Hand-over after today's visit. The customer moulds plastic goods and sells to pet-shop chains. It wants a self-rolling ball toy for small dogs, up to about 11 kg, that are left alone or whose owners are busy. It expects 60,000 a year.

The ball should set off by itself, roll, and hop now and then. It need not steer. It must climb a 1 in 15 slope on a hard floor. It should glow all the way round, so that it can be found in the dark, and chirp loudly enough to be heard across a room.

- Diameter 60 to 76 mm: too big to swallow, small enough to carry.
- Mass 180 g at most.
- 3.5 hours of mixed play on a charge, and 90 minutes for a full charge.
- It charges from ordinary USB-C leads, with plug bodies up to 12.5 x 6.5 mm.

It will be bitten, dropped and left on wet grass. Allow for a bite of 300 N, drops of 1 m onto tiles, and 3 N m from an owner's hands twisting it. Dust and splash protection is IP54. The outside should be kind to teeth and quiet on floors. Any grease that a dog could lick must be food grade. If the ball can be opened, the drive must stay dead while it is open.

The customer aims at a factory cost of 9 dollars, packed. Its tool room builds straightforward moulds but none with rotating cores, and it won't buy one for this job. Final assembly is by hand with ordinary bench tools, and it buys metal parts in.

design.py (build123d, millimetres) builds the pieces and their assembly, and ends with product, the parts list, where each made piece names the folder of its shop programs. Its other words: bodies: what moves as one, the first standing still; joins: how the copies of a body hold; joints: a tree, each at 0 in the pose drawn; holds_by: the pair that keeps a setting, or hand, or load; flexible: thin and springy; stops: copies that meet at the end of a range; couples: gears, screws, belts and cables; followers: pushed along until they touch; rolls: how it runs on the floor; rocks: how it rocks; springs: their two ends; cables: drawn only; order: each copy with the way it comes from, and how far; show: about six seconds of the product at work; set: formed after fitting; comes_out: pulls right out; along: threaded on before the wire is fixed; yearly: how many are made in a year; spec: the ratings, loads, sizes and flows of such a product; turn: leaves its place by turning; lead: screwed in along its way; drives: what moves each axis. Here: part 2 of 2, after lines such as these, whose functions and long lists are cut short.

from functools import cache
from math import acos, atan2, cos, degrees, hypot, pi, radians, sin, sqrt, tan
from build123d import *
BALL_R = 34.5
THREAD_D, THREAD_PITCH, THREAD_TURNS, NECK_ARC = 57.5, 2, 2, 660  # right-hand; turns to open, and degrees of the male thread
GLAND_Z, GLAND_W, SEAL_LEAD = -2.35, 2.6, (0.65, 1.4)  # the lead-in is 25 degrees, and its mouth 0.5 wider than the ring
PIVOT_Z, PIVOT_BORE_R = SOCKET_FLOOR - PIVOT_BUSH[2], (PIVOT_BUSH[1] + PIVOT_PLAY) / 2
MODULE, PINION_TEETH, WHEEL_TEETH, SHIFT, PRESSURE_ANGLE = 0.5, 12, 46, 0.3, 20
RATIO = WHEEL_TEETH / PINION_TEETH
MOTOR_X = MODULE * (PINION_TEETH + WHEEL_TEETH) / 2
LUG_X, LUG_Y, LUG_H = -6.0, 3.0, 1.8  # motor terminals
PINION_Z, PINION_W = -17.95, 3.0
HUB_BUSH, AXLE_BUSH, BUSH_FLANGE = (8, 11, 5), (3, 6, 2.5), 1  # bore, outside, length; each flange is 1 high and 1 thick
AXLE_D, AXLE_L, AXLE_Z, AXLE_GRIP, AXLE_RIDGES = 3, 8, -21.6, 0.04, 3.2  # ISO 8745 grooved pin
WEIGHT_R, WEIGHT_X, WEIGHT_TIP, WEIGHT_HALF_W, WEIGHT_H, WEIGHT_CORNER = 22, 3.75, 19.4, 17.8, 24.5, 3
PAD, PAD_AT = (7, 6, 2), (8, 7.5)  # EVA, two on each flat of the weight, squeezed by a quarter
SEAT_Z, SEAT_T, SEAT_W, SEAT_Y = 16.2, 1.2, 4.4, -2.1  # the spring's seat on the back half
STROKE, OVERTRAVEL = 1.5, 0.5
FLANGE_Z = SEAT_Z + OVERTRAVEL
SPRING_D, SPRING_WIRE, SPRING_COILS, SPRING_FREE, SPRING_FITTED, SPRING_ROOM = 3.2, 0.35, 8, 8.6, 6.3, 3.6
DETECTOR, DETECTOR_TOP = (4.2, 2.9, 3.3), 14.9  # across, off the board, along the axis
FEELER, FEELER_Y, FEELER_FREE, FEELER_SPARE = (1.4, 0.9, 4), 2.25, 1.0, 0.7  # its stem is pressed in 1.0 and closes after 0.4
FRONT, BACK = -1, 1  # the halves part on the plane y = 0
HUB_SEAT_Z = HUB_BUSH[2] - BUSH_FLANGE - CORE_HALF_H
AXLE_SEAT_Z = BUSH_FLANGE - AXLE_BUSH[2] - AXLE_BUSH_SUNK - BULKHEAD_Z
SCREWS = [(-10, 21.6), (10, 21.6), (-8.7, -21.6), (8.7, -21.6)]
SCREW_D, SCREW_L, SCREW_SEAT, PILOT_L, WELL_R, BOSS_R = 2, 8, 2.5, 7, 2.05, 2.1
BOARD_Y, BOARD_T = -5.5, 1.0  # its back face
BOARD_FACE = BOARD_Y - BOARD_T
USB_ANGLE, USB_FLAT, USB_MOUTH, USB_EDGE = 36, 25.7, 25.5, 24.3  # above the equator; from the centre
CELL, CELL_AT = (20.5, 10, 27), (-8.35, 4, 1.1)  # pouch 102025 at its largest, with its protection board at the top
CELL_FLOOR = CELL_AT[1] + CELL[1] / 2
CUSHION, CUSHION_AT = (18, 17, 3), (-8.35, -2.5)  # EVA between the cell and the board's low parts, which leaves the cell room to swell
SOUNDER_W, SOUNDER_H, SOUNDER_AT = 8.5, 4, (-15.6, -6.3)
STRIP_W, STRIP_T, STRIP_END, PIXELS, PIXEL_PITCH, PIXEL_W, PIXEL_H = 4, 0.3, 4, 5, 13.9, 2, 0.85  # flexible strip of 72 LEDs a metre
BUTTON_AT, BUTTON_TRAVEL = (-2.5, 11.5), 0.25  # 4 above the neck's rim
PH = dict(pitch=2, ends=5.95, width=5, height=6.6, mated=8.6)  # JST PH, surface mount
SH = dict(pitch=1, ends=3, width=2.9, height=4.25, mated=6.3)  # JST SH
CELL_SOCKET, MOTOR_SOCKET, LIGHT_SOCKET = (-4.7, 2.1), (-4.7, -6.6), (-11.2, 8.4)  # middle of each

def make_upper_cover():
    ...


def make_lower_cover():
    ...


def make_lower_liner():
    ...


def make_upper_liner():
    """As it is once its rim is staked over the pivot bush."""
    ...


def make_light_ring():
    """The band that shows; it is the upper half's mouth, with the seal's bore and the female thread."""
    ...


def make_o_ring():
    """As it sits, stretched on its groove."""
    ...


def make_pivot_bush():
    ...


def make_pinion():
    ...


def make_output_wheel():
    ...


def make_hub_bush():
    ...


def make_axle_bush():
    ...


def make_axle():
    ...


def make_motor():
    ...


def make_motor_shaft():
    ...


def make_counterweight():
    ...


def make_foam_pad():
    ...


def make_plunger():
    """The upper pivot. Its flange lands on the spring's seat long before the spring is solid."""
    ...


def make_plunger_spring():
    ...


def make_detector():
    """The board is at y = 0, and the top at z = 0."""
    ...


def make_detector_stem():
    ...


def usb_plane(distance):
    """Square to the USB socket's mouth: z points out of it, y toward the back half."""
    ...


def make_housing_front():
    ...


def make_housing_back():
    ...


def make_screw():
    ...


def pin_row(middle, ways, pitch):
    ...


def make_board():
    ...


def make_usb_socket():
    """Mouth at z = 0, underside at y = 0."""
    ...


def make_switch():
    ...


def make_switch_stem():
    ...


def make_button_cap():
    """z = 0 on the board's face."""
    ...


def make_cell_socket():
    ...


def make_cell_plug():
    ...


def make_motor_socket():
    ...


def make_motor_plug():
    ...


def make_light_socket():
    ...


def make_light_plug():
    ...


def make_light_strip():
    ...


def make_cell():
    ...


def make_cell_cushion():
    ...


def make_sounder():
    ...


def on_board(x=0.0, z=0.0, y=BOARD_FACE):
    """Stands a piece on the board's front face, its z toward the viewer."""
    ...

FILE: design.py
if __name__ == "__main__":
    centre = Pos(0, 0, BALL_R)
    motor_place = centre * Pos(MOTOR_X, 0, 0)
    screw, pad = make_screw(), make_foam_pad()
    assembly = Compound(children=[
        centre * make_lower_cover(),  # Lower cover-1
        centre * make_lower_liner(),  # Lower liner-1
        centre * make_light_ring(),  # Light ring-1
        centre * Pos(0, 0, GLAND_Z + GLAND_W / 2) * make_o_ring(),  # O-ring-1
        centre * make_upper_cover(),  # Upper cover-1
        centre * make_upper_liner(),  # Upper liner-1
        centre * Pos(0, 0, PIVOT_Z) * make_pivot_bush(),  # Pivot bush-1
        centre * make_output_wheel(),  # Output wheel-1
        centre * Pos(0, 0, AXLE_Z) * make_axle(),  # Wheel axle-1
        centre * Pos(0, 0, HUB_SEAT_Z + BUSH_FLANGE) * Rot(180, 0, 0) * make_hub_bush(),  # Hub bush-1
        centre * Pos(0, 0, AXLE_SEAT_Z - BUSH_FLANGE) * make_axle_bush(),  # Axle bush-1
        centre * make_housing_back(),  # Housing back-1
        centre * make_housing_front(),  # Housing front-1
        *[centre * Pos(x, SCREW_SEAT, z) * Rot(-90, 0, 0) * screw for x, z in SCREWS],  # Housing screw
        motor_place * make_motor(),  # Motor-1
        motor_place * make_motor_shaft(),  # Motor rotor-1
        motor_place * Pos(0, 0, PINION_Z) * make_pinion(),  # Pinion-1
        centre * make_counterweight(),  # Counterweight-1
        *[centre * Pos(PAD_AT[0], side * WEIGHT_HALF_W, pole * PAD_AT[1]) * Rot(-90 * side, 0, 0) * pad for side in (FRONT, BACK) for pole in (-1, 1)],  # Foam pad
        centre * make_light_strip(),  # Light strip-1
        centre * make_plunger(),  # Plunger-1
        centre * Pos(0, 0, SEAT_Z) * make_plunger_spring(),  # Plunger spring-1
        on_board(y=BOARD_Y) * make_board(),  # Board-1
        centre * Pos(0, BOARD_Y, DETECTOR_TOP) * make_detector(),  # Detector switch-1
        centre * Pos(0, BOARD_Y + FEELER_Y, FLANGE_Z) * make_detector_stem(),  # Detector switch stem-1
        centre * Pos(0, BOARD_Y, 0) * usb_plane(USB_MOUTH).location * make_usb_socket(),  # USB-C socket-1
        on_board(*BUTTON_AT) * make_switch(),  # Tact switch-1
        on_board(*BUTTON_AT) * make_switch_stem(),  # Tact switch stem-1
        on_board(*BUTTON_AT) * make_button_cap(),  # Button cap-1
        on_board(*CELL_SOCKET) * make_cell_socket(),  # Cell socket-1
        on_board(*CELL_SOCKET) * make_cell_plug(),  # Cell plug-1
        on_board(*MOTOR_SOCKET) * make_motor_socket(),  # Motor socket-1
        on_board(*MOTOR_SOCKET) * make_motor_plug(),  # Motor plug-1
        on_board(*LIGHT_SOCKET) * make_light_socket(),  # Light socket-1
        on_board(*LIGHT_SOCKET) * make_light_plug(),  # Light plug-1
        centre * Pos(*CELL_AT) * make_cell(),  # Cell-1
        on_board(*CUSHION_AT, y=CELL_FLOOR - CELL[1]) * make_cell_cushion(),  # Cell cushion-1
        on_board(*SOUNDER_AT) * make_sounder(),  # Sounder-1
    ])


def lead(d, colour, *way):
    """One wire inside the core, through (place, direction) pairs measured from the ball's centre."""
    return {"d": d, "finish": f"{colour} plastic", "through": [["core", [x, y, z + BALL_R], list(to)] for (x, y, z), to in way]}


UP, DOWN, RIGHT, LEFT, FORWARD, REARWARD = (0, 0, 1), (0, 0, -1), (1, 0, 0), (-1, 0, 0), (0, -1, 0), (0, 1, 0)
PLUG_Y = BOARD_FACE - PH["mated"]
SLANT = (-0.7, 0, -0.7)


def into_plug(x, z):
    """The last bend of a lead, from under the front wall into its plug."""
    return ((x + 2, PLUG_Y - 2.9, z + 2), SLANT), ((x, PLUG_Y, z), REARWARD)


cell_leads = [
    lead(0.9, colour, ((CELL_AT[0] + CELL[0] / 2, 3.1 + 1.1 * n, 13.4), RIGHT), ((4.7 + 1.1 * n, 0.3, 13.9), FORWARD), ((4.7 + 1.1 * n, -4.5, 14.3), FORWARD),
         ((0.9 + 1.1 * n, -12.5, 14.3), FORWARD), ((0.9 + 1.1 * n, -15.5, 11.3), DOWN), *into_plug(*way))
    for n, (colour, way) in enumerate(zip(("red", "black", "yellow"), pin_row(CELL_SOCKET, 3, PH["pitch"])))]
motor_leads = [
    lead(0.9, colour, ((MOTOR_X + LUG_X - 0.3 + 0.3 * n, lug - 0.75, 13.1), FORWARD), ((7.5 + n, -5.3, 13.1), FORWARD), ((4.7, -8.2 - n, 13.1), LEFT),
         ((0.9 + n, -8.2 - n, 10.1), DOWN), ((0.9 + 1.4 * n, -13.5, 3 - n), (0, -0.7, -0.7)), *into_plug(*way))
    for n, (colour, lug, way) in enumerate(zip(("red", "blue"), (LUG_Y, -LUG_Y), pin_row(MOTOR_SOCKET, 2, PH["pitch"])))]
light_leads = [
    lead(0.5, colour, ((STRIP_END + 0.05, -WEIGHT_HALF_W - STRIP_T, n - 1), LEFT), ((-1, -18.9, 0.7 * n - 1), LEFT), ((-6.5, -18.9, 0.7 * n - 1), LEFT),
         ((x, -17.5, 4.5), (0, 0.4, 0.9)), ((x, BOARD_FACE - SH["mated"], z), REARWARD))
    for n, (colour, (x, z)) in enumerate(zip(("red", "green", "black"), pin_row(LIGHT_SOCKET, 3, SH["pitch"])))]

PINK = "#ee74b8 plastic"
MOTOR = "brushed DC motor 130, 3.7 V, 8000 rpm free, 1.5 A and 6.3 mN m at stall, knurled shaft 5.5 mm long"
SWITCH = "tact switch TL3305C, 4.5 x 4.5 x 7, 1.6 N"
DETECTOR_SWITCH = "sealed detector switch, side push, normally open, gold contacts, 1.7 mm travel, 0.3 N"
CENTRE = [0, 0, BALL_R]
ABOVE, BELOW, IN_FRONT, BEHIND = [0, 0, 1], [0, 0, -1], [0, -1, 0], [0, 1, 0]
PADS = [f"Foam pad-{n}" for n in (1, 2, 3, 4)]

product = {
    "name": "Self-rolling pet ball toy",
    "yearly": 60000,
    "pieces": {
        "Upper cover": {"folder": "upper_cover", "material": "foam", "finish": PINK},  # expanded TPU of 0.35 g/cm3
        "Lower cover": {"folder": "lower_cover", "material": "foam", "finish": PINK},  # expanded TPU of 0.35 g/cm3
        "Upper liner": {"folder": "upper_liner", "material": "PC", "finish": "clear", "set": True},
        "Lower liner": {"folder": "lower_liner", "material": "PC", "finish": "clear"},
        "Light ring": {"folder": "light_ring", "material": "PC", "finish": "translucent #b060ff plastic"},
        "O-ring": {"bought": "ORING 54x2", "material": "silicone", "finish": "white rubber"},  # 50 Shore A; it and the thread carry food-grade PFPE grease
        "Pivot bush": {"bought": "sintered bronze bush ISO 2795, 6 x 9 x 4, filled with food-grade PAO oil", "material": "sintered bronze", "finish": "bronze", "grams": 0.95},
        "Hub bush": {"bought": "sintered bronze flanged bush 8 x 11 x 5, filled with food-grade PAO oil", "material": "sintered bronze", "finish": "bronze", "grams": 1.75},
        "Axle bush": {"bought": "sintered bronze flanged bush 3 x 6 x 2.5, filled with food-grade PAO oil", "material": "sintered bronze", "finish": "bronze", "grams": 0.5},
        "Housing front": {"folder": "housing_front", "material": "PC", "finish": "translucent white plastic"},
        "Housing back": {"folder": "housing_back", "material": "PC", "finish": "translucent white plastic"},
        "Housing screw": {"bought": "TAPPING 2x8"},
        "Motor": {"bought": MOTOR, "finish": "zinc steel", "grams": 17.3},
        "Motor rotor": {"bought": MOTOR, "finish": "steel", "grams": 0.7},
        "Pinion": {"folder": "pinion", "material": "brass C360", "finish": "brass"},
        "Output wheel": {"folder": "output_wheel", "material": "acetal (POM)", "finish": "white plastic"},
        "Wheel axle": {"bought": "half-length taper grooved pin ISO 8745, 3 x 8", "material": "free-cutting steel 11SMnPb30", "finish": "steel", "grams": 0.44},
        "Counterweight": {"folder": "counterweight", "material": "sintered steel", "finish": "blackened steel"},
        "Foam pad": {"folder": "foam_pad", "material": "foam", "finish": "black rubber"},
        "Light strip": {"bought": "self-adhesive LED strip, 4 wide, 5 pixels WS2812B-2020 at 72 a metre, 5 V 0.1 W, with three leads", "finish": "white plastic", "grams": 0.3, "flexible": True},
        "Plunger": {"folder": "plunger", "material": "cold-heading steel C10C", "finish": "nickel"},  # its nose turns on the pivot socket's floor in a dab of food-grade PAO grease
        "Plunger spring": {"folder": "plunger_spring", "material": "stainless steel 304", "finish": "stainless steel"},
        "Board": {"folder": "board", "material": "FR4", "finish": "green plastic"},
        "Detector switch": {"bought": DETECTOR_SWITCH, "finish": "black plastic", "grams": 0.08},
        "Detector switch stem": {"bought": DETECTOR_SWITCH, "finish": "white plastic", "grams": 0.01},
        "USB-C socket": {"bought": "USB Type-C receptacle USB4125, 6 pins, 5 V 3 A", "material": "stainless steel 304", "finish": "nickel", "grams": 0.6},
        "Tact switch": {"bought": SWITCH, "finish": "black plastic", "grams": 0.15},
        "Tact switch stem": {"bought": SWITCH, "finish": "black plastic", "grams": 0.05},
        "Button cap": {"folder": "button_cap", "material": "TPE", "finish": "grey rubber"},
        "Cell socket": {"bought": "JST PH header B3B-PH-SM4-TB, 2 A", "finish": "white plastic", "grams": 0.35},
        "Cell plug": {"bought": "JST PH plug PHR-3, 2 A", "finish": "white plastic", "grams": 0.2},
        "Motor socket": {"bought": "JST PH header B2B-PH-SM4-TB, 2 A", "finish": "white plastic", "grams": 0.3},
        "Motor plug": {"bought": "JST PH plug PHR-2, 2 A", "finish": "white plastic", "grams": 0.15},
        "Light socket": {"bought": "JST SH header BM03B-SRSS, 1 A", "finish": "white plastic", "grams": 0.07},
        "Light plug": {"bought": "JST SH plug SHR-03V, 1 A", "finish": "white plastic", "grams": 0.05},
        "Cell": {"bought": "lithium-ion pouch cell 102025, 3.7 V 0.45 Ah, 2 A pulse, 1C charge, with protection circuit and 10k thermistor", "finish": "aluminium", "grams": 10},
        "Cell cushion": {"folder": "cell_cushion", "material": "foam", "finish": "black rubber"},
        "Sounder": {"bought": "magnetic sounder CMT-8504, 8.5 x 8.5 x 4, 3 to 5 V, 100 dB", "finish": "black plastic", "grams": 0.7},
    },
    "bodies": {
        "core": ["Housing back-1", "Housing front-1", *[f"Housing screw-{n}" for n in (1, 2, 3, 4)], "Motor-1", "Counterweight-1", *PADS, "Light strip-1",
                 "Hub bush-1", "Axle bush-1", "Plunger spring-1", "Board-1", "Detector switch-1", "USB-C socket-1", "Tact switch-1", "Cell socket-1", "Cell plug-1",
                 "Motor socket-1", "Motor plug-1", "Light socket-1", "Light plug-1", "Cell-1", "Cell cushion-1", "Sounder-1"],
        # The wheel's square head is a slip fit: it turns with the lower shell, but lifts out with the core
        "lower shell": ["Lower cover-1", "Lower liner-1", "O-ring-1", "Output wheel-1", "Wheel axle-1"],
        "upper shell": ["Upper cover-1", "Upper liner-1", "Light ring-1", "Pivot bush-1"],
        "rotor": ["Motor rotor-1", "Pinion-1"],
        "plunger": ["Plunger-1"],
        "feeler": ["Detector switch stem-1"],
        "button": ["Tact switch stem-1", "Button cap-1"],
    },
    "joins": [
        ["Lower cover-1", "Lower liner-1", "glue"],
        ["Upper cover-1", "Upper liner-1", "glue"],
        ["Light ring-1", "Upper liner-1", "glue"],  # UV acrylic all round the lap, cured through the clear skirt
        ["Upper liner-1", "Pivot bush-1", "stake"],  # the rim is turned in with a hot tool
        ["Wheel axle-1", "Output wheel-1", "press"],  # on its ridges
        ["Pinion-1", "Motor rotor-1", "press"],  # on a knurl
        ["Button cap-1", "Tact switch stem-1", "press"],  # stretched on, and captive behind the wall
        ["Counterweight-1", "Motor-1", "glue"],  # gap-filling epoxy on the can's flat
        *[[piece, "Counterweight-1", "glue"] for piece in (*PADS, "Light strip-1")],
        ["Cell-1", "Housing back-1", "glue"],  # double-sided tape over its whole back
        ["Cell cushion-1", "Cell-1", "glue"],
        *[[f"{part}-1", "Board-1", "solder"] for part in ("Detector switch", "USB-C socket", "Tact switch", "Sounder", "Cell socket", "Motor socket", "Light socket")],
        *[[f"{part} plug-1", f"{part} socket-1", "press"] for part in ("Cell", "Motor", "Light")],  # plugged in, with a friction lock
    ],
    "joints": [
        {"name": "drive", "type": "hinge", "on": "core", "moves": "lower shell", "at": CENTRE, "axis": ABOVE},
        {"name": "motor", "type": "hinge", "on": "core", "moves": "rotor", "at": [MOTOR_X, 0, BALL_R], "axis": ABOVE},
        {"name": "thread", "type": "screw", "on": "lower shell", "moves": "upper shell", "at": CENTRE, "axis": ABOVE, "pitch": THREAD_PITCH,
         "range": [0, 360 * THREAD_TURNS], "comes_out": True, "holds_by": ["O-ring-1", "Light ring-1"]},
        {"name": "interlock", "type": "slide", "on": "core", "moves": "plunger", "at": [0, 0, BALL_R + FLANGE_Z], "axis": ABOVE, "range": [-OVERTRAVEL, STROKE]},
        {"name": "detector", "type": "slide", "on": "core", "moves": "feeler", "at": [0, BOARD_Y + FEELER_Y, BALL_R + DETECTOR_TOP], "axis": ABOVE, "range": [-FEELER_SPARE, FEELER_FREE]},
        {"name": "button", "type": "slide", "on": "core", "moves": "button", "at": [BUTTON_AT[0], BOARD_FACE, BALL_R + BUTTON_AT[1]], "axis": BEHIND, "range": [0, BUTTON_TRAVEL]},
    ],
    "stops": [
        {"joint": "thread", "at": 0, "between": ["Light ring-1", "Lower liner-1"]},
        {"joint": "interlock", "at": -OVERTRAVEL, "between": ["Plunger-1", "Housing back-1"]},
        {"joint": "interlock", "at": STROKE, "between": ["Plunger-1", "Housing back-1"]},
        {"joint": "button", "at": BUTTON_TRAVEL, "between": ["Tact switch stem-1", "Tact switch-1"]},
    ],
    "couples": [{"follows": "motor", "drive": "drive", "ratio": -RATIO, "between": ["Pinion-1", "Output wheel-1"]}],
    "followers": [{"joint": "interlock", "between": ["Plunger-1", "Upper liner-1"], "toward": 1},
                  {"joint": "detector", "between": ["Detector switch stem-1", "Plunger-1"], "toward": 1}],
    "springs": [{"copy": "Plunger spring-1", "from": ["core", [0, 0, BALL_R + SEAT_Z]], "to": ["plunger", [0, 0, BALL_R + SEAT_Z + SPRING_FITTED]]}],
    # Lifting the core takes 5.9 mN m. The ball rolls on less, which the controller sets by the shunt's current; on more the core whirls and the ball hops, as it is meant to.
    # The peak is that of the bridge's limit of 1.5 A. The gears and the plunger's nose are greased, and every pivot runs in an oil-filled bush.
    "drives": [{"joint": "drive", "by": ["Motor-1", "Motor rotor-1"], "rated": 0.007, "peak": 0.022, "speed": 9000}],
    # The shell is both runner and wheel: it turns freely any way on the floor, and tips until the weight hangs lowest
    "rocks": {"axis": BEHIND, "centre": CENTRE, "range": [-90, 90]},
    "rolls": {"along": BEHIND, "wheels": []},
    # VBUS, 5 V 0.47 A: USB-C socket, switching charger U1 with its coil L1 (0.45 A into the cell), and through D2 the pixels while on charge.
    # VBAT, 3.0 to 4.2 V, 1.6 A at most: the cell with its protection, three leads to BT1. Its thermistor goes to the charger and to the controller U2.
    # VM, 1.5 A at most: VBAT through the resettable fuse F1 (holds 0.5 A, trips at 1 A) and the P-channel transistor Q6, which is on only while the detector switch pulls its gate down. Motor: bridge Q1 to Q4 (5 A) on the shunt R13, J3, two leads.
    # VLED, 4.25 V, 25 mA in play and 0.3 A in a chirp: step-up U3. Three pixels and the sounder (Q5) are on the board; the strip's five hang on J4 by three leads.
    # Button, vibration switch and detector switch are on the board, each on an input of U2. The detector is closed while the shell is shut, but also while a finger presses the plunger in.
    # U2 stops the motor with the shell open, on charge, after 0.3 s of stall and over 50 C in the cell; its program is not part of this design.
    # A dab of glue relieves the leads at the motor's lugs and at the strip
    "cables": cell_leads + motor_leads + light_leads,
    "order": [
        {"group": "plunger", "steps": [{"put": ["Plunger-1"]}, {"put": ["Plunger spring-1"], "from": BELOW, "travel": 8}]},
        {"group": "board", "steps": [
            {"put": ["Board-1"]},
            {"put": ["Detector switch-1", "Detector switch stem-1"], "from": BEHIND, "travel": 10},
            {"put": ["USB-C socket-1"], "from": BEHIND, "travel": 10},
            {"put": ["Tact switch-1", "Tact switch stem-1"], "from": IN_FRONT, "travel": 10},
            {"put": ["Cell socket-1", "Motor socket-1", "Light socket-1", "Sounder-1"], "from": IN_FRONT, "travel": 12}]},
        {"group": "wheel", "steps": [
            {"put": ["Output wheel-1"]},
            {"put": ["Wheel axle-1"], "from": ABOVE, "travel": 10},
            {"put": ["Axle bush-1"], "from": ABOVE, "travel": 5},
            {"put": ["Hub bush-1"], "from": BELOW, "travel": 12}]},
        {"group": "drive", "steps": [
            {"put": ["Motor-1", "Motor rotor-1"]},
            {"put": ["Pinion-1"], "from": BELOW, "travel": 6},
            {"put": ["Counterweight-1"], "from": ABOVE, "travel": 30},
            {"put": ["Light strip-1"], "from": list(RIGHT), "travel": 22},
            {"put": PADS[:2], "from": IN_FRONT, "travel": 5},
            {"put": PADS[2:], "from": BEHIND, "travel": 5}]},
        {"group": "core", "steps": [
            {"put": ["Housing back-1"]},
            {"put": ["Cell-1"], "from": IN_FRONT, "travel": 22},
            {"put": ["Cell cushion-1"], "from": IN_FRONT, "travel": 10},
            {"put": ["@drive"], "from": IN_FRONT, "travel": 30},
            # The wheel, held level by its two bushes, is rolled down the pinion into its seats.
            {"put": ["@wheel"], "turn": {"at": [MODULE * WHEEL_TEETH / 2, 0, BALL_R], "axis": ABOVE, "angle": 12}, "path": [[-1.1, -0.6, 0], [0, -30, 0]]},
            {"put": ["@plunger"], "from": IN_FRONT, "travel": 20},
            {"put": ["@board"], "from": IN_FRONT, "travel": 30},
            {"put": ["Motor plug-1", "Light plug-1"], "from": IN_FRONT, "travel": 16},
            {"put": ["Cell plug-1"], "from": IN_FRONT, "travel": 16},
            {"put": ["Button cap-1"], "from": IN_FRONT, "travel": 16},
            {"put": ["Housing front-1"], "from": IN_FRONT, "travel": 25},
            {"put": [f"Housing screw-{n}" for n in (1, 2, 3, 4)], "from": BEHIND, "travel": 28}]},
        {"group": "upper shell", "steps": [
            {"put": ["Upper liner-1"]},
            {"put": ["Pivot bush-1"], "from": BELOW, "travel": 30},
            {"put": ["Light ring-1"], "from": BELOW, "travel": 10},
            {"put": ["Upper cover-1"], "from": ABOVE, "travel": 32}]},
        {"put": ["Lower cover-1"]},
        {"put": ["Lower liner-1"], "from": ABOVE, "travel": 32},
        {"put": ["O-ring-1"], "from": ABOVE, "travel": 12},
        {"put": ["@core"], "from": ABOVE, "travel": 40},
        {"put": ["@upper shell"], "path": [[0, 0, THREAD_PITCH * THREAD_TURNS], [0, 0, 30]], "lead": THREAD_PITCH, "at": CENTRE},
    ],
    "show": [
        {"move": {"thread": 360 * THREAD_TURNS}, "seconds": 0.7},
        {"move": {"button": BUTTON_TRAVEL}, "seconds": 0.15},
        {"move": {"button": 0}, "seconds": 0.1},
        {"move": {"thread": 0}, "seconds": 0.7},
        {"light": True, "seconds": 0.3},
        {"move": {"rock": 90}, "seconds": 0.7},
        *[{"move": {"drive": turn, "roll": -BALL_R * radians(turn)}, "seconds": seconds} for turn, seconds in ((240, 1.4), (-180, 1.1), (0, 0.9))],
    ],
    # Mean draw: pixels 32 mA, controller 4 mA, motor 67 mA (40 % of the time, pulsed: three parts rolling at 0.09 A from the cell, one hopping at 0.4 A).
    # That is 0.103 A or 0.38 W, and 3.9 h on nine tenths of the cell.
    "spec": {"size": [2 * BALL_R] * 3, "grams": 163, "volts": 3.7, "watts": 0.4, "ip": 54, "run_hours": 3.5, "drop_mm": 1000,
             "loads": [{"on": "Upper cover-1", "newtons": 300, "way": BELOW}, {"joint": "thread", "newton_metres": 3}]},  # the bite of an 11 kg dog, a hand on the thread
}
